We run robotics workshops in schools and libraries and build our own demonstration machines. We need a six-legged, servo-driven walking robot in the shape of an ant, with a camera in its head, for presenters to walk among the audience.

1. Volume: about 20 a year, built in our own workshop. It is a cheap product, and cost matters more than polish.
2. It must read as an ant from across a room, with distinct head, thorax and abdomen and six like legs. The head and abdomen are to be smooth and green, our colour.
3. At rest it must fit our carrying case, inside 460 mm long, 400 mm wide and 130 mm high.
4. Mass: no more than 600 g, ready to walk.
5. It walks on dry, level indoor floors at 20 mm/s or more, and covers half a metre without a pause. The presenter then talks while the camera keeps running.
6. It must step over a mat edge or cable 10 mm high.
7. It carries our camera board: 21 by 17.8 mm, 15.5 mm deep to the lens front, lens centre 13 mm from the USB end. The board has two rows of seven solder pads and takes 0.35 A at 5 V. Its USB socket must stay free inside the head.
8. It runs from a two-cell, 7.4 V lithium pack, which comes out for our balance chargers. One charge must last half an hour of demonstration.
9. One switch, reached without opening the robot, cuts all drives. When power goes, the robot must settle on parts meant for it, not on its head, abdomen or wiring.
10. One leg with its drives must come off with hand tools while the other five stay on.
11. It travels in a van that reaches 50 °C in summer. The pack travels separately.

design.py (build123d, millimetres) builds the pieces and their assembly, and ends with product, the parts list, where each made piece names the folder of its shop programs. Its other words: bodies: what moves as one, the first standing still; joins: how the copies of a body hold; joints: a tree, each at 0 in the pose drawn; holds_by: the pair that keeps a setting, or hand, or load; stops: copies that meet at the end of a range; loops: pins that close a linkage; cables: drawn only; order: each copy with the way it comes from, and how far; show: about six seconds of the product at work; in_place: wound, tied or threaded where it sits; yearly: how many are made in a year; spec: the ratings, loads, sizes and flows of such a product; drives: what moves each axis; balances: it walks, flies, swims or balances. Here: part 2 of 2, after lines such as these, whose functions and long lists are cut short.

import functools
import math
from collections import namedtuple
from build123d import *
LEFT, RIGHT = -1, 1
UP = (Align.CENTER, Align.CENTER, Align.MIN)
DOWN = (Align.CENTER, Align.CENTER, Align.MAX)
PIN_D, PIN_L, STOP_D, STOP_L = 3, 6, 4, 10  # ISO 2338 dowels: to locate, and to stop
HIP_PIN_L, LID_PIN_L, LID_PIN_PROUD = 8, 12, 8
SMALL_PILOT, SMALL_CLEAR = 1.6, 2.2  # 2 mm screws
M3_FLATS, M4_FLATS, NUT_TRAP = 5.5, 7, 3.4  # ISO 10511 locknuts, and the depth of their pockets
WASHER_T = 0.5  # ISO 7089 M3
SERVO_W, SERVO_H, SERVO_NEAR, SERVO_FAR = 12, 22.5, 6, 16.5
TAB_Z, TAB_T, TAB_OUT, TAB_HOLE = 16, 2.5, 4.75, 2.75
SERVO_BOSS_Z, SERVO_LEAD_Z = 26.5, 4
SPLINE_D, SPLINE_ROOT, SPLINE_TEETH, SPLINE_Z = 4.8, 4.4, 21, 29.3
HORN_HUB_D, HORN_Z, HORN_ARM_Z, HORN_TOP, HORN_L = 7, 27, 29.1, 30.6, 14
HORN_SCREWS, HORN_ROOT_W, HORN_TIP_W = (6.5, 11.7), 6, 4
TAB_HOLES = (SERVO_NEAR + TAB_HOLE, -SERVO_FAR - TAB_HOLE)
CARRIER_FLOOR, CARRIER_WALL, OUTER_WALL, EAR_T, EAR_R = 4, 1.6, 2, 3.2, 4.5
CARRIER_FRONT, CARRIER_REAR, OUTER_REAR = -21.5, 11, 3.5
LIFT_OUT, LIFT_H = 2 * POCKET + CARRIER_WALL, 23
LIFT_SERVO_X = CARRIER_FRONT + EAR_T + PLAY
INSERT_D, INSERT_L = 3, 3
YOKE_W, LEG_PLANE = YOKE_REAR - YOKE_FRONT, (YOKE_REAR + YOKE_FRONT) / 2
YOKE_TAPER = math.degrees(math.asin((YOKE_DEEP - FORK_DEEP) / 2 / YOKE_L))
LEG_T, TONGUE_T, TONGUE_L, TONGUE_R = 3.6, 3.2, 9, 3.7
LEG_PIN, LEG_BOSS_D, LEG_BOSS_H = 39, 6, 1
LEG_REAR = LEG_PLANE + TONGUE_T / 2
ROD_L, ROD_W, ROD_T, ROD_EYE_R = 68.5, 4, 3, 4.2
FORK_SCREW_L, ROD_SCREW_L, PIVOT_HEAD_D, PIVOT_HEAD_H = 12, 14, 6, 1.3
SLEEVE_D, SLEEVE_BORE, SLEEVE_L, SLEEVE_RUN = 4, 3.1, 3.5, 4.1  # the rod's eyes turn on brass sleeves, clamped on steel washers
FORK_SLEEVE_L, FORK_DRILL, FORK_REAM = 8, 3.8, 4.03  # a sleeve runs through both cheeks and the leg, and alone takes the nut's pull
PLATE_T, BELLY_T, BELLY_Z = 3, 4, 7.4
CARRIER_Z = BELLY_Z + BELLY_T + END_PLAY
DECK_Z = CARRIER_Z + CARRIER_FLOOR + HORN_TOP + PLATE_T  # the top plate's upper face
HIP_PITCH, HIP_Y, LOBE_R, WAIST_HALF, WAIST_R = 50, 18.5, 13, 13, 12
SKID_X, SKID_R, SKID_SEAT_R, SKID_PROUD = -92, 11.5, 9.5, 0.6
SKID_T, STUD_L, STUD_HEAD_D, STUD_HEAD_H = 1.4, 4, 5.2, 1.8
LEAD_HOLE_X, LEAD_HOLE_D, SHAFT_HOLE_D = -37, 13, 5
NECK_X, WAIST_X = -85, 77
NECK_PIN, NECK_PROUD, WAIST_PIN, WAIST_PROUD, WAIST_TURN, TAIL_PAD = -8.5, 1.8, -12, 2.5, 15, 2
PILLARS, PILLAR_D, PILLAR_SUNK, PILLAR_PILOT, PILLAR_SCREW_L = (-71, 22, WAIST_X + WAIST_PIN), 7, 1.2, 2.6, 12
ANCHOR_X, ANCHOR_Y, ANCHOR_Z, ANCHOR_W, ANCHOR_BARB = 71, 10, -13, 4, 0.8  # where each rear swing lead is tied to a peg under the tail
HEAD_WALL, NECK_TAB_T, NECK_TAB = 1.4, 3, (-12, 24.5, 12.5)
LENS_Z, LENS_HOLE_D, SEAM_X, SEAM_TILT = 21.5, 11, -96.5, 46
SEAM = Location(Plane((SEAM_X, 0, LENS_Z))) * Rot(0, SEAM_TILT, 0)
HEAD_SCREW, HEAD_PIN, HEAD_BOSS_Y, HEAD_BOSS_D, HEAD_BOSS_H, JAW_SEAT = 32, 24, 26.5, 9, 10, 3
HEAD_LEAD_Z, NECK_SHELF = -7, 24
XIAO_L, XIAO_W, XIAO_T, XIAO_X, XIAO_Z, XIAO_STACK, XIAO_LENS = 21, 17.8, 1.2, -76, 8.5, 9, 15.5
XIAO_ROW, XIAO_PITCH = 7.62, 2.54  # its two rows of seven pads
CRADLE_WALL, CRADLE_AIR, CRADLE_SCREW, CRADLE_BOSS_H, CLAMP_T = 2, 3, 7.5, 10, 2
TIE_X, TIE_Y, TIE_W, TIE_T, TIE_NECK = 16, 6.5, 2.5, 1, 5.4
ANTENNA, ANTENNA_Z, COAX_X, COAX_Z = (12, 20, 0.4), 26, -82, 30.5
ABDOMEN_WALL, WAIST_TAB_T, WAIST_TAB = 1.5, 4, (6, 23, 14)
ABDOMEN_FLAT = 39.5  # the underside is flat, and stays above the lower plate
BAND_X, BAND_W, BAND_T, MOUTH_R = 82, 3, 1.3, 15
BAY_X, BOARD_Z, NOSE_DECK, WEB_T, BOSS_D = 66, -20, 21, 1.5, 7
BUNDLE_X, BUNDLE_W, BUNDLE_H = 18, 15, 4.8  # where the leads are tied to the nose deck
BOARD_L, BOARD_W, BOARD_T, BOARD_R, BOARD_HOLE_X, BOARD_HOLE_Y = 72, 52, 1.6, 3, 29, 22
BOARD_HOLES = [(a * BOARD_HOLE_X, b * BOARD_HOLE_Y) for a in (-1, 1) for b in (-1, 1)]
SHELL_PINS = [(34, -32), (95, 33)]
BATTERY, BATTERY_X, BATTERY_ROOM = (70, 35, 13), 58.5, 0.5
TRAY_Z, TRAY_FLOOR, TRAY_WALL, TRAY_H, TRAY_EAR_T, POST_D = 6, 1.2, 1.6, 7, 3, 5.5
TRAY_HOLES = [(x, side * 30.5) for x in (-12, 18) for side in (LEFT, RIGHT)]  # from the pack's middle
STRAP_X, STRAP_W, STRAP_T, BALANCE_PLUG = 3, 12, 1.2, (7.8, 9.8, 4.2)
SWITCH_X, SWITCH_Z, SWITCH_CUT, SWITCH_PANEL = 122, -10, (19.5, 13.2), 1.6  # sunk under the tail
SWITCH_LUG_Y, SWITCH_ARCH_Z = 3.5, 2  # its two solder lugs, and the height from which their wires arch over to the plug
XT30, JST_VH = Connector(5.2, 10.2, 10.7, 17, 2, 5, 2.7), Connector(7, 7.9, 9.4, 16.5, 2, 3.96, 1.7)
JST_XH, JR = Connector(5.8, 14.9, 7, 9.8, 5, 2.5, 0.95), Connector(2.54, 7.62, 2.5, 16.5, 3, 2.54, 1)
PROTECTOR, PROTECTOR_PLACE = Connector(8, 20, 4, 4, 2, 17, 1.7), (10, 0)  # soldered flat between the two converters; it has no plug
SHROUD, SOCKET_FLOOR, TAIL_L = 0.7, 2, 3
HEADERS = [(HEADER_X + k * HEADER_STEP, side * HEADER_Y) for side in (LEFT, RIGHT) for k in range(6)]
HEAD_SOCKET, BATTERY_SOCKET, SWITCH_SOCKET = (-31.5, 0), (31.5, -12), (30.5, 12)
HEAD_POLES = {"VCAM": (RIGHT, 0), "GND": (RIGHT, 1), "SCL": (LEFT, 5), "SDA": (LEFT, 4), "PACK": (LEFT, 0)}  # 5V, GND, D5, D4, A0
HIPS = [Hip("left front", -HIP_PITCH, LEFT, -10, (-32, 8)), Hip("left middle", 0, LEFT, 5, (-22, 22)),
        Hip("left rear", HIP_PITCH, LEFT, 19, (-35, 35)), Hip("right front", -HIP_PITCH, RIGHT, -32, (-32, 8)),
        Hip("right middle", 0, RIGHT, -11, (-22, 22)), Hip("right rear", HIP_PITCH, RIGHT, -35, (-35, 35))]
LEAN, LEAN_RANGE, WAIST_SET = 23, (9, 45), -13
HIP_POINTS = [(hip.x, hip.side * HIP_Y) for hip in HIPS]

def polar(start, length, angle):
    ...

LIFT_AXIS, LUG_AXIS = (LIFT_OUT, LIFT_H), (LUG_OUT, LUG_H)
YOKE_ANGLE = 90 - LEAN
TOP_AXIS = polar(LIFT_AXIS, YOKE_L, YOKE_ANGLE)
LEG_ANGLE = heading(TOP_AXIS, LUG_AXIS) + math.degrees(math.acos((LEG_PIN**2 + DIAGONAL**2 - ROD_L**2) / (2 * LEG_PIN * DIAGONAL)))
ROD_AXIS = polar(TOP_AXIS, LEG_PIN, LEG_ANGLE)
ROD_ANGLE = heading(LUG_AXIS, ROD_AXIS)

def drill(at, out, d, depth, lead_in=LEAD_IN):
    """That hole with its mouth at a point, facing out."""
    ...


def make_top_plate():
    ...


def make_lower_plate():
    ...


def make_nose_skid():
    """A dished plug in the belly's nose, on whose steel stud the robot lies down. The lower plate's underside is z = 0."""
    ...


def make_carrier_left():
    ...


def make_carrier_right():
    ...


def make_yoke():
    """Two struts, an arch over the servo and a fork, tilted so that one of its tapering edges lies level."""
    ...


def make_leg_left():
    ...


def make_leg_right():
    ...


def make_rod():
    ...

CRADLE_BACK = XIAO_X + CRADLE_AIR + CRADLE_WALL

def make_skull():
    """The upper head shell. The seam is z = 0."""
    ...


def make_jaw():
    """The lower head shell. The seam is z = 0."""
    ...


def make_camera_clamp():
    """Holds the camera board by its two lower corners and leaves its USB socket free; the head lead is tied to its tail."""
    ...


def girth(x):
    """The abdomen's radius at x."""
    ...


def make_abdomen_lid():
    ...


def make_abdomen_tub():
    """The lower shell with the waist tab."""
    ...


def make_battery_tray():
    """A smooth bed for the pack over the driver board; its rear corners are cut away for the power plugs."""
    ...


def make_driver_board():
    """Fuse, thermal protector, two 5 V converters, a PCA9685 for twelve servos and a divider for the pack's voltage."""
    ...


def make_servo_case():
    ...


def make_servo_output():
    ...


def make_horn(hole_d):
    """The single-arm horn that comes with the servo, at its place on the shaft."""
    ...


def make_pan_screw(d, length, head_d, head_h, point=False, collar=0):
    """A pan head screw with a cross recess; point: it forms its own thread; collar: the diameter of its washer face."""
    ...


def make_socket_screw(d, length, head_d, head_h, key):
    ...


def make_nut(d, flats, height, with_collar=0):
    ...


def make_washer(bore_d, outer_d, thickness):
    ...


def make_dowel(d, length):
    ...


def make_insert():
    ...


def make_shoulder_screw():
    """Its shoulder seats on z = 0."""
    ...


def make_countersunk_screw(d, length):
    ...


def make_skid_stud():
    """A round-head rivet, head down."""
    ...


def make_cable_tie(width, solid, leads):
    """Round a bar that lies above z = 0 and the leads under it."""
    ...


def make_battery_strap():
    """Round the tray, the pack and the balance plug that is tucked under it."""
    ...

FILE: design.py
def make_band():
    """The rubber band, as stretched; it runs straight across the abdomen's flat underside."""
    def ring(out):
        with BuildPart(mode=Mode.PRIVATE) as disc:
            with BuildSketch() as section:
                Polygon((BAND_X, 0), (BAND_X + BAND_W, 0), *[(x, girth(x) + out) for x in (BAND_X + BAND_W, BAND_X)], align=None)
                if out:
                    fillet(section.vertices().sort_by(Axis.Y)[-2:], 0.4)
            revolve(axis=Axis.X)
            split(bisect_by=Plane.XY.offset(-ABDOMEN_FLAT - out), keep=Keep.TOP)
        return disc.part

    with BuildPart() as band:
        add(ring(BAND_T))
        add(ring(0), mode=Mode.SUBTRACT)
    return band.part


def make_camera():
    """XIAO ESP32-S3 Sense: x = 0 is the main board's back, z = 0 its USB end, and it looks toward -x."""
    front = (Align.MAX, Align.CENTER, Align.MIN)
    with BuildPart() as camera:
        Box(XIAO_T, XIAO_W, XIAO_L, align=front)
        with Locations((-XIAO_T, 0, -1.2)):
            Box(3.2, 9, 7.3, align=front)  # USB-C
        with Locations((-XIAO_T, 0, 7)):
            Box(3.8, 12.5, 11, align=front)  # shield and board connector
        with Locations((-5, 0, 5.5)):
            Box(XIAO_T, XIAO_W, 15, align=front)  # camera board
            Box(XIAO_STACK - 5, 13, 12, align=front)  # card slot and flex
        with BuildSketch(Plane.YZ.offset(-XIAO_STACK)):
            with Locations((0, LENS_Z - XIAO_Z)):
                Rectangle(8.5, 8.5)
        extrude(amount=-3)
        with BuildSketch(Plane.YZ.offset(-XIAO_STACK)):
            with Locations((0, LENS_Z - XIAO_Z)):
                Circle(3.6)
        extrude(amount=XIAO_STACK - XIAO_LENS)
        add(drill((-XIAO_LENS, 0, LENS_Z - XIAO_Z), (-1, 0, 0), 2, 0.9, 0.8), mode=Mode.SUBTRACT)
    return camera.part


def make_block(size, radius):
    """A battery pack, its balance plug or the antenna."""
    with BuildPart() as block:
        Box(*size, align=UP)
        fillet(block.edges().filter_by(Axis.Z), radius)
    return block.part


def make_switch():
    with BuildPart() as switch:
        Box(21, 15, 2, align=UP)
        Box(19, 12.7, 11, align=DOWN)
        with Locations((-SWITCH_LUG_Y, 0, -11), (SWITCH_LUG_Y, 0, -11)):
            Box(0.8, 4.8, 6.1, align=DOWN)
        with BuildSketch(Plane.XZ):
            Polygon((-8.3, 2), (8.3, 2), (8.3, 5.1), (0, 3.4), (-8.3, 3.1), align=None)
        extrude(amount=5, both=True)
    return switch.part


def pin_row(kind):
    with BuildSketch(mode=Mode.PRIVATE) as row:
        with GridLocations(0, kind.pitch, 1, kind.poles):
            Rectangle(0.64 * kind.hole, 0.64 * kind.hole)
    return row.sketch


def make_servo_header():
    with BuildPart() as header:
        Box(JR.width, JR.length, JR.height, align=UP)
        extrude(pin_row(JR), amount=JR.height + 6)
        extrude(pin_row(JR), amount=-TAIL_L)
    return header.part


def make_servo_plug():
    with BuildPart() as plug:
        Box(2.6, 7.9, JR.mated - JR.height, align=UP)
        chamfer(plug.edges().filter_by(Axis.Z).group_by(Axis.X)[0], 0.6)
        with BuildSketch():  # the contacts spring on the pins
            with GridLocations(0, JR.pitch, 1, JR.poles):
                Rectangle(0.62, 0.62)
        extrude(amount=7, mode=Mode.SUBTRACT)
    return plug.part


def keyed_outline(kind, less=0):
    with BuildSketch(mode=Mode.PRIVATE) as outline:
        Rectangle(kind.width, kind.length)
        chamfer(outline.vertices().group_by(Axis.Y)[0], kind.width / 4)
        if less:
            offset(amount=-less, kind=Kind.INTERSECTION)
    return outline.sketch


def make_socket(kind):
    with BuildPart() as socket:
        extrude(keyed_outline(kind), amount=kind.height)
        extrude(pin_row(kind), amount=-TAIL_L)
        with BuildSketch(Plane.XY.offset(SOCKET_FLOOR)):
            add(keyed_outline(kind, SHROUD))
        extrude(amount=kind.height, mode=Mode.SUBTRACT)
    return socket.part


def make_thermal_protector():
    """A bimetal switch in a flat case, on two legs."""
    with BuildPart() as protector:
        Box(PROTECTOR.width, PROTECTOR.length, PROTECTOR.height, align=UP)
        extrude(pin_row(PROTECTOR), amount=-TAIL_L)
    return protector.part


def make_plug(kind):
    with BuildPart() as plug:
        with BuildSketch(Plane.XY.offset(SOCKET_FLOOR)):  # a little tight in the shroud
            add(keyed_outline(kind, SHROUD - 0.01))
        extrude(amount=kind.height - SOCKET_FLOOR)
        with BuildSketch(Plane.XY.offset(kind.height)):
            add(keyed_outline(kind))
        extrude(amount=kind.mated - kind.height)
    return plug.part


# Places
FLIP = Rot(180, 0, 0)
AT_NECK = Pos(NECK_X, 0, DECK_Z)
AT_SEAM = AT_NECK * SEAM
AT_CAMERA = AT_NECK * Pos(XIAO_X, 0, XIAO_Z)
AT_WAIST = Pos(WAIST_X, 0, DECK_Z + WAIST_TAB_T) * Rot(0, 0, WAIST_SET)
AT_BOARD = AT_WAIST * Pos(BAY_X, 0, BOARD_Z)
AT_TRAY = AT_WAIST * Pos(BATTERY_X, 0, TRAY_Z)
AT_BATTERY = AT_TRAY * Pos(0, 0, TRAY_FLOOR)
AT_SWITCH = AT_WAIST * Location(Plane((SWITCH_X, 0, SWITCH_Z), x_dir=(0, 1, 0), z_dir=(1, 0, 0)))


def on_board(spot, height=0):
    return AT_BOARD * Pos(*spot, BOARD_T + height)


def at_hip(hip):
    return Pos(hip.x, hip.side * HIP_Y, CARRIER_Z) * Rot(0, 0, -hip.side * hip.swing)


def across(hip, axis, x, way, angle=90):
    """On a pivot of the linkage, x aft of the swing axis: z points aft (way 1) or forward (-1), x along a link at that angle."""
    out, up = polar((0, 0), 1, angle)
    return at_hip(hip) * Location(Plane((x, hip.side * axis[0], axis[1]), x_dir=(0, hip.side * out, up), z_dir=(way, 0, 0)))


def swing_servo(hip):
    return at_hip(hip) * Pos(0, 0, CARRIER_FLOOR)


def swing_horn(hip):
    return Pos(hip.x, hip.side * HIP_Y, CARRIER_Z + CARRIER_FLOOR) * Rot(0, 0, -90 * hip.side)


def lift_servo(hip):
    return across(hip, LIFT_AXIS, LIFT_SERVO_X, 1)


def lift_horn(hip):
    return across(hip, LIFT_AXIS, LIFT_SERVO_X, 1, YOKE_ANGLE)


def spot(place, *point):
    return tuple((place * Pos(*point)).position) if point else tuple(place.position)


def way(place, *direction):
    return tuple(Vector(spot(place, *direction)) - place.position)


# Cables
CORE_D, CORES = 1.2, ("#ff8a1e plastic", "#f0281a plastic", "#a81e14 plastic")  # a servo lead: signal, 5 V, ground
WIRE_D, THIN_D = 1.8, 1


def threaded(points, start, end):
    """Each (body, point) with the way the cable runs there. Where it is held, that way and the way across the ribbon follow the point."""
    at = [Vector(point) for _, point, *_ in points]
    ways = [((b - a).normalized() + (c - b).normalized()).normalized() for a, b, c in zip(at, at[1:], at[2:])]
    return [(body, p, Vector(held[0] if held else w)) for (body, _, *held), p, w in zip(points, at, [start, *ways, end])]


def ribbon(points, start, edge, d, finishes, plug):
    """Cores side by side, lying flat wherever they run level; each goes down into its own pole of a plug, whose poles count along edge."""
    run, edge, rows = threaded(points, start, (0, 0, -1)), Vector(edge), []
    for (body, point, along), (_, _, *held) in zip(run[::-1], points[::-1]):
        level = Vector(held[1]) if held else along.cross(Vector(0, 0, 1))
        edge = (level * math.copysign(1, level.dot(edge)) if level.length > 0.5 else edge - along * edge.dot(along)).normalized()
        rows.insert(0, (body, point, along, edge * (d if rows else plug.pitch)))
    middle = (len(finishes) - 1) / 2
    return [{"d": d, "finish": finish, "through": [[body, tuple(point + step * (k - middle)), tuple(along)] for body, point, along, step in rows]}
            for k, finish in enumerate(finishes)]


def on(body, place, *points):
    return [(body, spot(place, *point)) for point in points]


def on_thorax(*points):
    """Heights count from the top plate's upper face."""
    return on("thorax", Pos(0, 0, DECK_Z), *points)


def up_and_aft(row, side, *aft):
    """Up through the top plate's hole in that row from the front, and aft in the bundle, the front row on top."""
    x, y, z = LEAD_HOLE_X - 3.3 + 2.2 * row, 2.1 * side, 8.5 - 1.8 * row
    return on_thorax((x, y, -2.5), (x + 3, y, z - 3), (-22, y - 0.5, z), (5, y - 2, z - 0.5), *aft)


def by_anchor(side, *aft):
    """A rear swing lead: a free bow from its carrier, under the yoke and inboard, up through the tie on its peg, and round the waist tab."""
    tied = on_thorax(*[(ANCHOR_X, side * (ANCHOR_Y + CORE_D / 2), ANCHOR_Z + dz) for dz in (-TIE_W, TIE_W)])
    return [(*point, (0, 0, 1), (1, 0, 0)) for point in tied] + on_thorax((ANCHOR_X, side * 14.5, -3.5), (ANCHOR_X + 1, side * 17, 3), *aft)


def through_mouth(column, layer):
    """In at the abdomen's mouth and through the tie, in that place of the bundle."""
    y, z = column * BUNDLE_W / 4, (layer + 0.5) * CORE_D
    return on("abdomen", AT_WAIST, (9, 1.4 * y, 2 * z + 1), (BUNDLE_X - TIE_W, y, z + 0.2), (BUNDLE_X, y, z), (27, 1.3 * y, z - 0.5))


def servo_lead(n, lifts, route, place):
    """From a servo of leg n along the route, through that place in the bundle, and under the battery tray to its plug."""
    hip, (x, y) = HIPS[n], HEADERS[2 * n + 1 - lifts]
    side, exit_x, top = hip.side, LIFT_SERVO_X + SERVO_LEAD_Z, LIFT_H + SERVO_NEAR
    carrier, aft = f"{hip.name} carrier", way(at_hip(hip), 1, 0, 0)
    if lifts:
        start = on(carrier, at_hip(hip), (exit_x, side * LIFT_OUT, top), (exit_x - 1, side * (LIFT_OUT - 5), top + 3.6))
    else:
        slot = on(carrier, at_hip(hip), *[(x, 0, CARRIER_FLOOR + SERVO_LEAD_Z) for x in (SERVO_NEAR, CARRIER_REAR)])
        start = [(*point, aft, way(at_hip(hip), 0, 1, 0)) for point in slot]
    plug_top = BOARD_T + JR.mated
    inside = on("abdomen", AT_BOARD, (x - 6, 0.8 * y, plug_top + 4.5), (x, y, plug_top))
    return ribbon([*start, *route, *through_mouth(*place), *inside], (0, 0, 1) if lifts else aft, way(AT_WAIST, 0, side, 0), CORE_D, CORES, JR)


SERVO_ROUTES = [  # leg, lift servo or not, way over the thorax, column and layer in the bundle
    (0, 0, on_thorax((-32, -14, -26), (-37, -5, -16)) + up_and_aft(1, LEFT, (35, -4, 9), (62, -4, 13.5)), (-0.5, 2)),
    (0, 1, on_thorax((-61, -13, -7), (-55, -4, -8.2), (-46, -2.1, -8.2)) + up_and_aft(0, LEFT, (35, -3, 11), (64, -2, 16)), (-0.5, 3)),
    (1, 0, on_thorax((19, -19, -23), (20, -21, -8), (21, -16, 3), (40, -11, 6), (62, -9, 10)), (-1.5, 3)),
    (1, 1, on_thorax((-20, -14, -5.5), (-29, -5, -8.5)) + up_and_aft(2, LEFT, (35, -6, 5.5), (62, -5, 10.5)), (-0.5, 1)),
    (2, 0, by_anchor(LEFT, (78, -14, 9)), (-1.5, 2)),
    (2, 1, on_thorax((34, -25, -1), (42, -24, 4), (58, -19, 5.5), (72, -12, 6.5)), (-1.5, 1)),
    (3, 0, on_thorax((-32, 19, -26), (-36, 6, -17)) + up_and_aft(1, RIGHT, (28, 2, 8.5), (46, 3, 15), (66, 2, 14)), (0.5, 2)),
    (3, 1, on_thorax((-62, 11, -6.5), (-55, 3, -8.2), (-46, 2.1, -8.2)) + up_and_aft(0, RIGHT, (32, 3, 12), (50, 4, 17.5), (68, 3, 16.5)), (0.5, 3)),
    (4, 0, on_thorax((15.5, 18, -24), (16.5, 19.5, -8), (16.5, 19, 1), (21, 11, 3.5), (36, 7, 4), (60, 5, 9.5), (74, 3.5, 11.5)), (0.5, 1)),
    (4, 1, on_thorax((-20, 14, -5.5), (-29, 5, -8.5)) + up_and_aft(2, RIGHT, (35, 5, 7), (52, 10, 14), (66, 10, 21), (77, 7, 17)), (1.5, 3)),
    (5, 0, by_anchor(RIGHT, (64, 18, 13), (60, 18, 23), (67, 17, 26), (74, 15, 18), (80, 11, 12)), (1.5, 1)),
    (5, 1, on_thorax((32.5, 19, 1), (42, 17, 6), (53, 20, 16), (50, 22, 38), (53, 20, 48), (63, 14, 39), (76, 8, 19)), (1.5, 2)),
]


def into_plug(socket, kind, *points):
    return [*on("abdomen", AT_WAIST, *points), *on("abdomen", AT_BOARD, (*socket, BOARD_T + kind.mated))]


def cable(points, start, end, finish, d=THIN_D):
    return {"d": d, "finish": finish, "through": [[body, tuple(p), tuple(w)] for body, p, w in threaded(points, start, end)]}


HEAD_ROUTE = [*on("thorax", AT_CAMERA, (CRADLE_AIR / 2, 0, -1.5), (CRADLE_SCREW - 1, 5, -CLAMP_T - 2.5),
                  *[(TIE_X + dx, TIE_Y, -CLAMP_T - THIN_D / 2) for dx in (-4, 0, 4, 6)]),
              *on("thorax", AT_NECK, (-47, 3, 0), (-35, 1, HEAD_LEAD_Z + 1), (-19, 5, -10)),
              *on_thorax((-88, 9, -11), (-71, 8, -11.5), (-58, 0, -13), (-42, 0, -13)), *up_and_aft(3, 0, (35, -3.5, 2.5), (58, -2, 6), (74, -1, 10)),
              *through_mouth(0, 0)[:-1], *into_plug(HEAD_SOCKET, JST_XH, (29, 0, -0.5))]


def head_lead():
    """Five cores, each soldered to its pad on the camera board's back, run down behind the board and side by side to their poles."""
    finishes = [{"VCAM": CORES[1], "GND": CORES[2]}.get(net, CORES[0]) for net in HEAD_POLES]
    cores = ribbon(HEAD_ROUTE, (0, 0, -1), way(AT_WAIST, 0, LEFT, 0), THIN_D, finishes, JST_XH)
    for core, (side, pad) in zip(cores, HEAD_POLES.values()):
        core["through"].insert(0, ["thorax", spot(AT_CAMERA, THIN_D / 2, side * XIAO_ROW, XIAO_L / 2 + (pad - 3) * XIAO_PITCH), (0, -side, 0)])
    return cores


def switch_wire(side):
    """Soldered to one lug of the main switch and sleeved, it arches over to its own pole, with slack to pull the plug."""
    pole = (SWITCH_SOCKET[0], SWITCH_SOCKET[1] + side * JST_VH.pitch / 2)
    rise, fall = Vector(SWITCH_X - 15, side * SWITCH_LUG_Y, SWITCH_ARCH_Z), Vector(BAY_X + pole[0], pole[1], SWITCH_ARCH_Z)
    crown = (rise + fall) / 2 + Vector(0, 0, (fall - rise).length / 2)
    lug, up, top, down, plug = into_plug(pole, JST_VH, (rise.X, rise.Y, SWITCH_Z + 2.4), rise, crown, fall)
    return cable([lug, (*up, (0, 0, 1)), top, (*down, (0, 0, -1)), plug], (0, 0, 1), (0, 0, -1), "red plastic", WIRE_D)


ANTENNA_ROUTE = on("thorax", AT_NECK, (XIAO_X - XIAO_T - 0.7, 3, XIAO_Z + 19.5), (COAX_X + 0.7, 6.5, COAX_Z), (COAX_X, 13, COAX_Z),
                   (XIAO_X, 18, 28.5), (CRADLE_BACK + 1.5, 14.5, ANTENNA_Z), (CRADLE_BACK + 0.9, 7, ANTENNA_Z))
PACK_END, PACK_TOP = BATTERY_X + BATTERY[0] / 2, TRAY_Z + TRAY_FLOOR + BATTERY[2]
BATTERY_ROUTE = into_plug(BATTERY_SOCKET, XT30, (PACK_END, 8, PACK_TOP - 4), (104, 5, 17), (108, -4, 16), (102, -11, 11))
BALANCE_ROUTES = [on("abdomen", AT_WAIST, (PACK_END, y - 8, PACK_TOP - 3), (PACK_END + 4, y - 7, PACK_TOP + 0.5), (PACK_END - 1, y - 5, PACK_TOP + 4),
                     (BATTERY_X + STRAP_X + BALANCE_PLUG[0] / 2, 2.5 * y, PACK_TOP + BALANCE_PLUG[2] / 2)) for y in (-1, 0, 1)]

# Rails
#   7.4 V: two-cell pack, 10 A through its protection board; by its XT30 lead, the 7.5 A fuse, the thermal protector (10 A, opens at 70 C) and the main switch (10 A, JST VH lead), which cuts all drives.
#   5 V left, 5 V right: one TPS565208 each, 5 A; six servos of 0.7 A stall on each, by their three-core leads.
#   The right rail also feeds the camera board (0.35 A) by the head lead, poles 1 to 5: 5 V, ground, clock, data, and a quarter of the pack's voltage.
#   3.3 V: AP2112K, 20 mA, for the PCA9685, whose outputs 0 to 5 command the left servos and 15 down to 10 the right ones.
# At 6.8 V the program lays the robot down and warns. With lid and strap off the pack lifts out, and is charged outside by its XT30 and
# balance leads; its protection board cuts off when it is empty, full or hot.
# At the ends of swing and waist the longest servo lead takes 236 mm of its 250; a tie in the abdomen's mouth takes the pull off the plugs.
# The rear swing leads are tied under the tail as well, and stay 3 mm or more from yoke, horn and screws through all swing and lift.
# Each servo has its own potentiometer and driver inside; there are no brakes.
cables = [*[core for route in SERVO_ROUTES for core in servo_lead(*route)],
          *head_lead(), cable(ANTENNA_ROUTE, (-1, 1, 0), (0, -1, 0), "grey plastic"),
          *[cable(route, way(AT_WAIST, 1, 0, 0), way(AT_WAIST, -1, 0, 0), f"{colour} plastic") for route, colour in zip(BALANCE_ROUTES, ("black", "white", "red"))],
          *ribbon(BATTERY_ROUTE, way(AT_WAIST, 1, 0, 0), way(AT_WAIST, 0, 1, 0), WIRE_D, ("black plastic", "red plastic"), XT30),
          *[switch_wire(side) for side in (LEFT, RIGHT)]]

if __name__ == "__main__":
    carrier = {LEFT: make_carrier_left(), RIGHT: make_carrier_right()}
    leg = {LEFT: make_leg_left(), RIGHT: make_leg_right()}
    yoke, rod = make_yoke(), make_rod()
    case, output, swing_arm, lift_arm = make_servo_case(), make_servo_output(), make_horn(2), make_horn(SMALL_CLEAR)
    tab_screw, shaft_screw = make_pan_screw(2, 8, 3.8, 1.66, True), make_pan_screw(2, 6, 3.8, 1.66, True)
    horn_screw, shell_screw = make_pan_screw(2, 6, 3.8, 1.6, True, 5), make_pan_screw(2.9, 9.5, 5.5, 2.4, True)
    fork_screw, rod_screw = (make_socket_screw(PIN_D, length, PIVOT_HEAD_D, PIVOT_HEAD_H, 2) for length in (FORK_SCREW_L, ROD_SCREW_L))
    locknut, washer = make_nut(3, M3_FLATS, 2.4, 4), make_washer(3.2, 7, WASHER_T)
    yoke_screw, insert, pillar_screw = make_shoulder_screw(), make_insert(), make_countersunk_screw(3, PILLAR_SCREW_L)
    pin, hip_pin, lid_pin = (make_dowel(PIN_D, length) for length in (PIN_L, HIP_PIN_L, LID_PIN_L))
    stop_pin, header, servo_plug = make_dowel(STOP_D, STOP_L), make_servo_header(), make_servo_plug()
    sleeve, fork_sleeve = (make_washer(SLEEVE_BORE, SLEEVE_D, length) for length in (SLEEVE_L, FORK_SLEEVE_L))
    hip_tie = make_cable_tie(ANCHOR_W, ANCHOR_W, CORE_D)
    sleeve_seat = LEG_REAR + WASHER_T
    rod_rear = sleeve_seat + (SLEEVE_L + ROD_T) / 2
    assembly = Compound(children=[
        Pos(0, 0, BELLY_Z) * make_lower_plate(),  # Lower plate-1
        Pos(0, 0, DECK_Z) * make_top_plate(),  # Top plate-1
        Pos(SKID_X, 0, BELLY_Z) * make_nose_skid(),  # Nose skid-1
        Pos(SKID_X, 0, BELLY_Z - SKID_T + STUD_HEAD_H / 2) * make_skid_stud(),  # Skid stud-1
        *[Pos(x, 0, BELLY_Z) * FLIP * pillar_screw for x in PILLARS],  # Pillar screw
        *[Pos(x, y, BELLY_Z) * hip_pin for x, y in HIP_POINTS],  # Hip pin
        *[at_hip(hip) * carrier[LEFT] for hip in HIPS[:3]],  # Carrier left
        *[at_hip(hip) * carrier[RIGHT] for hip in HIPS[3:]],  # Carrier right

        *[swing_servo(hip) * case for hip in HIPS],  # Swing servo
        *[swing_horn(hip) * output for hip in HIPS],  # Swing output
        *[swing_horn(hip) * swing_arm for hip in HIPS],  # Swing horn
        *[swing_horn(hip) * Pos(0, 0, HORN_TOP) * shaft_screw for hip in HIPS],  # Swing shaft screw
        *[swing_horn(hip) * Pos(r, 0, HORN_TOP + PLATE_T) * horn_screw for hip in HIPS for r in HORN_SCREWS],  # Horn screw
        *[swing_servo(hip) * Pos(x, 0, TAB_Z + TAB_T) * tab_screw for hip in HIPS for x in TAB_HOLES],  # Swing tab screw
        *[lift_servo(hip) * case for hip in HIPS],  # Lift servo
        *[lift_horn(hip) * output for hip in HIPS],  # Lift output
        *[lift_horn(hip) * lift_arm for hip in HIPS],  # Lift horn
        *[lift_horn(hip) * Pos(0, 0, HORN_TOP) * shaft_screw for hip in HIPS],  # Lift shaft screw
        *[lift_servo(hip) * Pos(TAB_HOLES[1], 0, TAB_Z + TAB_T) * tab_screw for hip in HIPS],  # Lift tab screw
        *[lift_horn(hip) * Pos(HORN_SCREWS[1], 0, HORN_TOP) * tab_screw for hip in HIPS],  # Strut screw
        *[across(hip, LIFT_AXIS, LEG_PLANE, 1, YOKE_ANGLE) * Rot(90, 0, 0) * Rot(0, -YOKE_TAPER, 0) * yoke for hip in HIPS],  # Yoke
        *[across(hip, LIFT_AXIS, CARRIER_FRONT, -1) * insert for hip in HIPS],  # Yoke insert
        *[across(hip, LIFT_AXIS, CARRIER_FRONT, -1) * yoke_screw for hip in HIPS],  # Yoke screw
        *[across(hip, TOP_AXIS, LEG_REAR, -1, LEG_ANGLE) * leg[LEFT] for hip in HIPS[:3]],  # Leg left
        *[across(hip, TOP_AXIS, LEG_REAR, -1, LEG_ANGLE) * leg[RIGHT] for hip in HIPS[3:]],  # Leg right
        *[across(hip, LUG_AXIS, rod_rear, -1, ROD_ANGLE) * rod for hip in HIPS],  # Rod
        *[across(hip, TOP_AXIS, LEG_PLANE - FORK_SLEEVE_L / 2, -1) * fork_screw for hip in HIPS],  # Fork screw
        *[across(hip, TOP_AXIS, LEG_PLANE - FORK_SLEEVE_L / 2, 1) * fork_sleeve for hip in HIPS],  # Fork sleeve
        *[across(hip, TOP_AXIS, LEG_PLANE + FORK_SLEEVE_L / 2, 1) * locknut for hip in HIPS],  # Fork nut
        *[across(hip, ROD_AXIS, LEG_REAR - LEG_T - LEG_BOSS_H, -1) * rod_screw for hip in HIPS],  # Leg screw
        *[across(hip, ROD_AXIS, LEG_REAR, 1) * washer for hip in HIPS],  # Leg washer
        *[across(hip, ROD_AXIS, sleeve_seat, 1) * sleeve for hip in HIPS],  # Leg sleeve
        *[across(hip, ROD_AXIS, sleeve_seat + SLEEVE_L, 1) * locknut for hip in HIPS],  # Leg nut
        *[across(hip, LUG_AXIS, LEG_REAR - LEG_T, -1) * rod_screw for hip in HIPS],  # Lug screw
        *[across(hip, LUG_AXIS, LEG_REAR, 1) * washer for hip in HIPS],  # Lug washer
        *[across(hip, LUG_AXIS, sleeve_seat, 1) * sleeve for hip in HIPS],  # Lug sleeve
        *[across(hip, LUG_AXIS, sleeve_seat + SLEEVE_L, 1) * locknut for hip in HIPS],  # Lug nut
        *[Pos(ANCHOR_X, side * ANCHOR_Y, DECK_Z + ANCHOR_Z) * Rot(0, 90, 0) * Rot(90 * side, 0, 0) * hip_tie for side in (LEFT, RIGHT)],  # Hip tie
        AT_SEAM * make_skull(),  # Skull-1
        AT_SEAM * make_jaw(),  # Jaw-1
        *[AT_SEAM * Pos(HEAD_PIN, side * HEAD_BOSS_Y, -PIN_L / 2) * pin for side in (LEFT, RIGHT)],  # Jaw pin
        *[AT_SEAM * Pos(HEAD_SCREW, side * HEAD_BOSS_Y, -JAW_SEAT) * FLIP * shell_screw for side in (LEFT, RIGHT)],  # Jaw screw
        AT_CAMERA * make_camera(),  # Camera board-1
        AT_CAMERA * Pos(0, 0, -CLAMP_T) * make_camera_clamp(),  # Camera clamp-1
        AT_CAMERA * Pos(CRADLE_SCREW, 0, -CLAMP_T) * FLIP * tab_screw,  # Clamp screw-1
        AT_NECK * Pos(CRADLE_BACK, 0, ANTENNA_Z) * Rot(0, 90, 0) * make_block(ANTENNA, 1),  # Antenna-1
        AT_CAMERA * Pos(TIE_X, TIE_Y, -CLAMP_T) * make_cable_tie(TIE_NECK, CLAMP_T, THIN_D),  # Cable tie-1
        AT_NECK * Pos(NECK_PIN, 0, NECK_PROUD - STOP_L) * stop_pin,  # Neck pin-1
        AT_NECK * Pos(0, 0, NECK_TAB_T) * washer,  # Neck washer-1
        AT_NECK * Pos(0, 0, NECK_TAB_T + WASHER_T) * make_pan_screw(3, 12, 5.6, 2.4),  # Neck screw-1
        AT_NECK * Pos(0, 0, -PLATE_T) * FLIP * locknut,  # Neck nut-1
        Pos(WAIST_X + WAIST_PIN, 0, DECK_Z + WAIST_PROUD - STOP_L) * stop_pin,  # Waist pin-1
        AT_WAIST * make_washer(4.3, 12, 1),  # Waist washer-1
        AT_WAIST * Pos(0, 0, 1) * make_pan_screw(4, 16, 8, 3.1),  # Waist screw-1
        Pos(WAIST_X, 0, DECK_Z - PLATE_T - TAIL_PAD) * FLIP * make_nut(4, M4_FLATS, 3.2, 5),  # Waist nut-1
        AT_WAIST * make_abdomen_tub(),  # Abdomen tub-1
        AT_WAIST * make_abdomen_lid(),  # Abdomen lid-1
        *[AT_WAIST * Pos(x, y, LID_PIN_PROUD - LID_PIN_L) * lid_pin for x, y in SHELL_PINS],  # Lid pin
        AT_WAIST * make_band(),  # Band-1
        AT_WAIST * Pos(BUNDLE_X, 0, 0) * FLIP * make_cable_tie(BUNDLE_W, WAIST_TAB_T, BUNDLE_H),  # Bundle tie-1
        AT_TRAY * make_battery_tray(),  # Battery tray-1
        *[AT_TRAY * Pos(x, y, TRAY_EAR_T) * tab_screw for x, y in TRAY_HOLES],  # Tray screw
        AT_BATTERY * make_block(BATTERY, 2),  # Battery-1
        AT_BATTERY * Pos(STRAP_X, 0, BATTERY[2]) * make_block(BALANCE_PLUG, 0.5),  # Balance plug-1
        AT_TRAY * Pos(STRAP_X, 0, 0) * make_battery_strap(),  # Battery strap-1
        AT_SWITCH * make_switch(),  # Main switch-1
        AT_BOARD * make_driver_board(),  # Driver board-1
        *[on_board(hole) * shell_screw for hole in BOARD_HOLES],  # Board screw
        *[on_board(place) * header for place in HEADERS],  # Servo header
        *[on_board(place, JR.height) * servo_plug for place in HEADERS],  # Servo plug
        on_board(BATTERY_SOCKET) * make_socket(XT30),  # Battery socket-1
        on_board(BATTERY_SOCKET) * make_plug(XT30),  # Battery plug-1
        on_board(SWITCH_SOCKET) * make_socket(JST_VH),  # Switch socket-1
        on_board(SWITCH_SOCKET) * make_plug(JST_VH),  # Switch plug-1
        on_board(HEAD_SOCKET) * make_socket(JST_XH),  # Head socket-1
        on_board(HEAD_SOCKET) * make_plug(JST_XH),  # Head plug-1
        on_board(PROTECTOR_PLACE) * make_thermal_protector(),  # Thermal protector-1
    ])


def copies(name, count):
    return [f"{name}-{k + 1}" for k in range(count)]


def handed(name, n):
    """The copy of a left or right piece on leg n."""
    return f"{name} left-{n}" if n <= 3 else f"{name} right-{n - 3}"


def put(names, source, travel):
    return {"put": names if isinstance(names, list) else [names], "from": source, "travel": travel}


def thread(male, d, pitch, start, end):
    return {"male": male, "d": d, "pitch": pitch, "from": start, "to": end}


def printed(folder, finish, material="PETG"):
    return {"folder": folder, "material": material, "finish": finish}


def pivot_screw(length, grams):
    return {"bought": f"M3x{length} ultra-low head socket screw", "finish": "zinc steel", "material": "steel",
            "grams": grams, "threads": [thread(True, PIN_D, 0.5, (0, 0, 0), (0, 0, -length))]}


def brass_sleeve(length, grams):
    return {"bought": f"brass spacer sleeve 4 h8 x 3.1 x {length}", "finish": "brass", "material": "brass C360", "grams": grams}


ABOVE, BELOW = (0, 0, 1), (0, 0, -1)
SERVO_SHIFT = 3  # the lift servo has 3.8 of room in its yoke, and its spline is out of the eye after 2.4
SERVO = "SG92R micro servo 9 g, clear blue case, 2.5 kgf cm at 4.8 V, 0.7 A stall, 250 mm lead"
SERVO_CASE = {"bought": SERVO, "finish": "#1c2270 plastic", "material": "PC", "grams": 8.6}
SERVO_OUTPUT = {"bought": SERVO, "finish": "white plastic", "material": "acetal (POM)", "grams": 0.4,
                "threads": [thread(False, 2, -0.9, (0, 0, SPLINE_Z), (0, 0, SPLINE_Z - 6))]}
HORN = {"bought": "single-arm micro servo horn, 21 teeth", "finish": "black plastic", "material": "PA6", "grams": 0.2}
LINK_GREEN, DECK_GREEN, SHELL_GREEN = "#14583a plastic", "#0f8266 plastic", "#123f28 gloss paint"
# On the 5 V rail a servo stalls at 0.245 N m and gives a third of that without end. A heel moves 97 mm to a radian of its lift servo.
# The robot's 5.2 N ask 0.08 N m of each lift servo on six feet. In the wave gait the worst one gives 0.10 rms and 0.14 at most;
# with a fifth more for friction and acceleration, 0.12 rms and 0.17. A tripod would ask the middle leg's stall torque, and is not used.
# Duty: 40 %. The program counts the time on its feet: after 24 s (ten strides) in any minute it lays the robot on its belly, turns the PCA9685's
# outputs off and takes no step for 36 s, while the camera runs on. Over the minute the worst servo then gives 0.12 x root 0.4 = 0.076 N m rms.
SERVO_RATING = {"rated": 0.08, "peak": 0.245, "speed": 600}

bodies, joints, loops, drives, joins, hip_steps = {"thorax": ["Lower plate-1"]}, [], [], [], [], []
for n, hip in enumerate(HIPS, 1):
    name, this_carrier, this_leg = hip.name, handed("Carrier", n), handed("Leg", n)
    of = lambda *pieces: [f"{piece}-{n}" for piece in pieces]
    swing_screws = [f"Swing tab screw-{2 * n - 1}", f"Swing tab screw-{2 * n}"]
    aft, forward, outward, inward = (way(at_hip(hip), *v) for v in ((1, 0, 0), (-1, 0, 0), (0, hip.side, 0), (0, -hip.side, 0)))
    lift_axis = way(at_hip(hip), hip.side, 0, 0)
    pivot = lambda axis: {"at": spot(across(hip, axis, LEG_PLANE, 1)), "axis": lift_axis}
    bodies |= {f"{name} carrier": [this_carrier, *swing_screws, *of("Swing servo", "Lift servo", "Lift tab screw", "Yoke insert", "Yoke screw"),
                                   *of("Lug screw", "Lug washer", "Lug sleeve", "Lug nut")],
               f"{name} yoke": of("Yoke", "Lift output", "Lift horn", "Lift shaft screw", "Strut screw", "Fork screw", "Fork sleeve", "Fork nut"),
               f"{name} leg": [this_leg, *of("Leg screw", "Leg washer", "Leg sleeve", "Leg nut")], f"{name} rod": of("Rod")}
    joints += [{"name": f"{name} swing", "type": "hinge", "on": "thorax", "moves": f"{name} carrier", "at": spot(at_hip(hip)),
                "axis": (0, 0, -hip.side), "range": [end - hip.swing for end in hip.reach]},
               {"name": f"{name} lift", "type": "hinge", "on": f"{name} carrier", "moves": f"{name} yoke", **pivot(LIFT_AXIS),
                "range": [LEAN - end for end in reversed(LEAN_RANGE)]},
               {"name": f"{name} fork", "type": "hinge", "on": f"{name} yoke", "moves": f"{name} leg", **pivot(TOP_AXIS)},
               {"name": f"{name} lug", "type": "hinge", "on": f"{name} carrier", "moves": f"{name} rod", **pivot(LUG_AXIS)}]
    loops += [{"between": [f"{name} rod", f"{name} leg"], **pivot(ROD_AXIS)}]
    drives += [{"joint": f"{name} swing", "by": of("Swing servo", "Swing output"), **SERVO_RATING},
               {"joint": f"{name} lift", "by": of("Lift servo", "Lift output"), **SERVO_RATING}]
    joins += [[f"Hip pin-{n}", "Lower plate-1", "glue"],
              [f"Yoke insert-{n}", this_carrier, "press"]]  # melted in with a hot tip
    # Each servo is driven to mid-travel on a tester before its horn goes on, and the three locknuts get 0.2 N m.
    # The lift servo goes between the yoke's struts and aft into the eye; with the horn on, the two go down into the carrier as one.
    hip_steps += [{"group": f"{name} lifter", "steps": [
        {"put": of("Yoke")}, {"put": of("Lift servo", "Lift output"), "path": [way(at_hip(hip), -SERVO_SHIFT, 0, 0), (0, 0, -30)]},
        put(of("Lift horn"), aft, 10), put(of("Lift shaft screw", "Strut screw"), aft, 12)]},
                  {"group": name, "steps": [
        {"put": [this_carrier]}, put(of("Yoke insert"), forward, 8),
        put(of("Swing servo", "Swing output"), inward, 20), put(swing_screws, ABOVE, 15),
        put(of("Swing horn"), ABOVE, 10), put(of("Swing shaft screw"), ABOVE, 12),
        put(f"@{name} lifter", ABOVE, 40), put(of("Lift tab screw"), aft, 15), put(of("Yoke screw"), forward, 10),
        put(this_leg, outward, 8), put(of("Fork sleeve"), forward, 12), put(of("Fork screw", "Leg screw", "Lug screw"), forward, 17),
        put(of("Leg washer", "Lug washer"), aft, 12), put(of("Leg sleeve", "Lug sleeve"), aft, 12), put(of("Rod"), aft, 12),
        put(of("Fork nut", "Leg nut", "Lug nut"), aft, 10)]},
        put(f"@{name}", BELOW, 110), *[put(f"Horn screw-{2 * n - k}", ABOVE, 10) for k in (0, 1)]]

PLUGS = [*copies("Servo plug", 12), "Battery plug-1", "Switch plug-1", "Head plug-1"]
SOCKETS = [plug.replace("Servo plug", "Servo header").replace("plug", "socket") for plug in PLUGS]
bodies["abdomen"] = ["Abdomen tub-1", "Abdomen lid-1", "Band-1", "Main switch-1", "Driver board-1", "Thermal protector-1", "Bundle tie-1",
                     "Battery tray-1", "Battery-1", "Balance plug-1", "Battery strap-1",
                     *copies("Lid pin", 2), *copies("Board screw", 4), *copies("Tray screw", 4), *PLUGS, *SOCKETS]
SEAM_OUT = way(AT_SEAM, 0, 0, -1)


# The wave gait: one foot at a time steps forward while the other five carry the body and push it on
STANCE_LIFT, STEP_LIFT, STROKE, STEP_SECONDS = -4, 9, 22, 0.4  # the belly walks 14 above the floor, and a foot rises 21
STANCE_SWING = {-HIP_PITCH: -4, 0: 10, HIP_PITCH: 23}  # the feet are centred on the weight, which lies aft of the middle hips
STEP_ORDER = (2, 4, 0, 5, 1, 3)


def gait(half_steps, seconds=STEP_SECONDS / 2):
    """The legs after so many half steps."""
    move = {}
    for turn, n in enumerate(STEP_ORDER):
        hip, phase = HIPS[n], (half_steps - 2 * turn) % 12
        aft = 0.5 - phase / 2 if phase < 2 else (phase - 2) / 10 - 0.5
        move[f"{hip.name} swing"] = STANCE_SWING[hip.x] + STROKE * aft - hip.swing
        move[f"{hip.name} lift"] = STEP_LIFT if phase == 1 else STANCE_LIFT
    return {"move": move, "seconds": seconds}


LIE_DOWN = {f"{hip.name} lift": 5 if hip.x else 12 for hip in HIPS}  # the middle legs rise clear of the rear ones
REST = {"move": gait(0)["move"] | LIE_DOWN, "seconds": 0.4}
product = {
    "name": "A twelve-servo hexapod with a camera",
    "yearly": 20,
    "pieces": {
        "Top plate": printed("top_plate", DECK_GREEN), "Lower plate": printed("lower_plate", LINK_GREEN),
        "Nose skid": printed("nose_skid", "#1f2a26 plastic", "PA12"),
        "Skid stud": {"bought": "round-head rivet DIN 660 3 x 4", "finish": "zinc steel", "material": "steel", "grams": 0.4},
        "Carrier left": printed("carrier_left", LINK_GREEN), "Carrier right": printed("carrier_right", LINK_GREEN),
        "Yoke": printed("yoke", LINK_GREEN), "Rod": printed("rod", LINK_GREEN),
        "Leg left": printed("leg_left", LINK_GREEN), "Leg right": printed("leg_right", LINK_GREEN),
        # The four shells are sintered, as filament would leave supports shut in them
        "Skull": printed("skull", SHELL_GREEN, "PA12"), "Jaw": printed("jaw", SHELL_GREEN, "PA12"), "Camera clamp": printed("camera_clamp", LINK_GREEN),
        "Abdomen tub": printed("abdomen_tub", SHELL_GREEN, "PA12"), "Abdomen lid": printed("abdomen_lid", SHELL_GREEN, "PA12"),
        "Battery tray": printed("battery_tray", LINK_GREEN), "Driver board": {"folder": "driver_board", "material": "FR4", "finish": "blue"},
        "Swing servo": SERVO_CASE, "Swing output": SERVO_OUTPUT, "Lift servo": SERVO_CASE, "Lift output": SERVO_OUTPUT,
        # The swing horn's screws form their own thread through its 1.5 mm arm, and are loaded in shear.
        "Swing horn": HORN | {"threads": [thread(False, 2, -0.9, (r, 0, HORN_TOP), (r, 0, HORN_ARM_Z)) for r in HORN_SCREWS]},
        "Lift horn": HORN,  # two of its holes are opened to 2.2 by hand
        "Horn screw": {"bought": "servo horn screw 2x6 with washer head", "finish": "zinc steel", "material": "steel", "grams": 0.25,
                       "threads": [thread(True, 2, -0.9, (0, 0, 0), (0, 0, -6))]},
        "Fork screw": pivot_screw(FORK_SCREW_L, 0.9), **dict.fromkeys(("Leg screw", "Lug screw"), pivot_screw(ROD_SCREW_L, 1)),
        "Fork sleeve": brass_sleeve(FORK_SLEEVE_L, 0.35), **dict.fromkeys(("Leg sleeve", "Lug sleeve"), brass_sleeve(SLEEVE_L, 0.15)),
        **dict.fromkeys(("Leg washer", "Lug washer", "Neck washer"), {"bought": "ISO7089 M3"}),
        **dict.fromkeys(("Fork nut", "Leg nut", "Lug nut", "Neck nut"), {"bought": "ISO10511 M3"}),
        **dict.fromkeys(("Swing shaft screw", "Lift shaft screw"), {"bought": "TAPPING 2x6"}),
        **dict.fromkeys(("Swing tab screw", "Lift tab screw", "Strut screw", "Clamp screw", "Tray screw"), {"bought": "TAPPING 2x8"}),
        **dict.fromkeys(("Jaw screw", "Board screw"), {"bought": "TAPPING 2.9x9.5"}), "Pillar screw": {"bought": "WOOD 3x12"},
        "Hip pin": {"bought": "ISO2338 3x8"}, "Jaw pin": {"bought": "ISO2338 3x6"}, "Lid pin": {"bought": "ISO2338 3x12"},
        **dict.fromkeys(("Neck pin", "Waist pin"), {"bought": "ISO2338 4x10"}),
        "Yoke screw": {"bought": "M2 socket shoulder screw, shoulder 3 x 2, head 5", "finish": "blackened steel", "material": "steel", "grams": 0.4,
                       "threads": [thread(True, 2, 0.4, (0, 0, 0), (0, 0, -INSERT_L))]},  # set with thread lock
        "Yoke insert": {"bought": "INSERT M2x3"}, "Neck screw": {"bought": "ISO7045 M3x12"},
        "Waist screw": {"bought": "ISO7045 M4x16"}, "Waist nut": {"bought": "ISO10511 M4"},
        "Waist washer": {"bought": "wide washer ISO 7093, 4.3 x 12 x 1", "finish": "zinc steel", "material": "steel", "grams": 0.8},
        "Band": {"bought": "rubber band, 90 long flat, 3.5 x 1.6", "finish": "#c4f0c8 rubber", "material": "rubber NR", "grams": 1},
        "Camera board": {"bought": "Seeed XIAO ESP32-S3 Sense camera module 5 V 0.35 A", "finish": "black plastic", "material": "FR4", "grams": 6},
        "Antenna": {"bought": "self-adhesive 2.4 GHz flex antenna with U.FL lead", "finish": "black plastic", "material": "FR4", "grams": 0.5},
        **dict.fromkeys(("Cable tie", "Bundle tie", "Hip tie"), {"bought": "cable tie 2.5 x 100", "finish": "black plastic", "material": "PA6", "grams": 0.1}),
        "Battery": {"bought": "LiPo battery pack 2S 7.4 V 1000 mAh 20C with balance lead, protection board and thermistor", "finish": "blue plastic", "grams": 58},
        "Battery strap": {"bought": "hook-and-loop strap 12 x 150", "finish": "black fabric", "material": "fabric", "grams": 1},
        "Balance plug": {"bought": "JST XHP-3 cable connector 3 A", "finish": "white plastic", "material": "PA6", "grams": 0.3},
        "Main switch": {"bought": "SWITCH rocker"},
        "Servo header": {"bought": "pin header 1x3, 2.54 pitch, board connector 3 A", "finish": "black plastic", "material": "PBT-GF30", "grams": 0.2},
        # These plugs come crimped on the servos' leads; their contacts, and those of the other plugs, aren't drawn
        "Servo plug": {"bought": "JR servo cable connector, 3 poles, 3 A", "finish": "black plastic", "material": "PA6", "grams": 0.4},
        "Battery socket": {"bought": "XT30UPB-M board connector 15 A", "finish": "yellow plastic", "material": "PA6", "grams": 1},
        "Battery plug": {"bought": "XT30U-F cable connector 15 A", "finish": "yellow plastic", "material": "PA6", "grams": 1},
        "Switch socket": {"bought": "JST B2P-VH board connector 10 A", "finish": "white plastic", "material": "PA6", "grams": 0.6},
        "Switch plug": {"bought": "JST VHR-2N cable connector 10 A", "finish": "white plastic", "material": "PA6", "grams": 0.6},
        "Head socket": {"bought": "JST B5B-XH-A board connector 3 A", "finish": "white plastic", "material": "PA6", "grams": 0.4},
        "Head plug": {"bought": "JST XHP-5 cable connector 3 A", "finish": "white plastic", "material": "PA6", "grams": 0.4},
        "Thermal protector": {"bought": "bimetal thermal protector 10 A, opens at 70 C", "finish": "black plastic", "material": "PBT-GF30", "grams": 1},
    },
    "bodies": bodies,
    "joins": [*joins, ["Nose skid-1", "Lower plate-1", "glue"], ["Skid stud-1", "Nose skid-1", "glue"],
              ["Cable tie-1", "Camera clamp-1", "tie"], ["Bundle tie-1", "Abdomen tub-1", "tie"], *[[tie, "Top plate-1", "tie"] for tie in copies("Hip tie", 2)],
              *[["Battery strap-1", held, "tie"] for held in ("Battery tray-1", "Battery-1", "Balance plug-1")],
              *[[pin, "Skull-1", "glue"] for pin in copies("Jaw pin", 2)], *[[pin, "Abdomen tub-1", "glue"] for pin in copies("Lid pin", 2)],
              ["Neck pin-1", "Top plate-1", "glue"], ["Waist pin-1", "Top plate-1", "glue"],
              ["Main switch-1", "Abdomen tub-1", "snap"], ["Antenna-1", "Skull-1", "glue"],
              ["Band-1", "Abdomen tub-1", "tie"], ["Band-1", "Abdomen lid-1", "tie"],  # it grips by its own stretch
              *[[part, "Driver board-1", "solder"] for part in (*SOCKETS, "Thermal protector-1")],
              *[[*pair, "press"] for pair in zip(PLUGS, SOCKETS)]],  # held by their contacts and latches, and pulled by hand
    "joints": [*joints, {"name": "waist", "type": "hinge", "on": "thorax", "moves": "abdomen", "at": spot(AT_WAIST), "axis": ABOVE,
                         "range": [-WAIST_TURN - WAIST_SET, WAIST_TURN - WAIST_SET], "holds_by": ["Abdomen tub-1", "Top plate-1"]}],
    "stops": [{"joint": "waist", "at": end * WAIST_TURN - WAIST_SET, "between": ["Abdomen tub-1", "Waist pin-1"]} for end in (-1, 1)],
    "loops": loops,
    "drives": drives,
    "balances": True,  # it walks; without power it sinks onto its belly
    "cables": cables,
    "order": [
        {"put": ["Top plate-1"]}, put(["Neck pin-1", "Waist pin-1"], ABOVE, 10),
        {"group": "head", "steps": [{"put": ["Skull-1"]}, put(copies("Jaw pin", 2), SEAM_OUT, 10),
                                    {"put": ["Antenna-1"], "path": [(7, 0, 0), (0, 0, -55)]}, put("Camera board-1", BELOW, 45),
                                    {"put": ["Camera clamp-1"], "path": [(0, 0, -8), way(AT_SEAM, 0, 0, -35)]}, put("Clamp screw-1", BELOW, 30),
                                    {"put": ["Cable tie-1"], "in_place": "tied"},
                                    put("Jaw-1", SEAM_OUT, 25), put(copies("Jaw screw", 2), SEAM_OUT, 25)]},
        put("@head", ABOVE, 40), put("Neck washer-1", ABOVE, 30), put("Neck screw-1", ABOVE, 30), put("Neck nut-1", BELOW, 10),
        {"group": "tub", "steps": [{"put": ["Abdomen tub-1"]}, put(copies("Lid pin", 2), ABOVE, 10), put("Main switch-1", way(AT_SWITCH, 0, 0, 1), 30)]},
        put("@tub", ABOVE, 55), put("Waist washer-1", ABOVE, 15), put("Waist screw-1", ABOVE, 25), put("Waist nut-1", BELOW, 12),
        *hip_steps, {"put": copies("Hip tie", 2), "in_place": "tied"},
        {"group": "belly", "steps": [{"put": ["Lower plate-1"]}, put("Nose skid-1", BELOW, 10), put("Skid stud-1", BELOW, 10),
                                     put(copies("Hip pin", 6), ABOVE, 10)]},
        put("@belly", BELOW, 15), put(copies("Pillar screw", 3), BELOW, 15),
        {"group": "driver", "steps": [{"put": ["Driver board-1"]}, put([*SOCKETS, "Thermal protector-1"], ABOVE, 10)]},
        put("@driver", ABOVE, 35), put(copies("Board screw", 4), ABOVE, 35), put([p for p in PLUGS if p != "Battery plug-1"], ABOVE, 25),
        {"put": ["Bundle tie-1"], "in_place": "tied"}, put("Battery tray-1", ABOVE, 15), put(copies("Tray screw", 4), ABOVE, 15),
        put("Battery-1", ABOVE, 15), put("Balance plug-1", ABOVE, 10), {"put": ["Battery strap-1"], "in_place": "tied"}, put("Battery plug-1", ABOVE, 35),
        put("Abdomen lid-1", ABOVE, 40), {"put": ["Band-1"], "in_place": "wound"}],  # stretched and rolled on over the tail
    "show": [{"move": LIE_DOWN, "seconds": 0.3}, REST, gait(0, 0.5), *[gait(k + 1) for k in range(24)], REST],
    "spec": {"grams": 530, "volts": 7.4, "run_hours": 0.5,
             "loads": [{"joint": f"left middle {axis}", "newton_metres": SERVO_RATING["peak"]} for axis in ("swing", "lift")]},
}
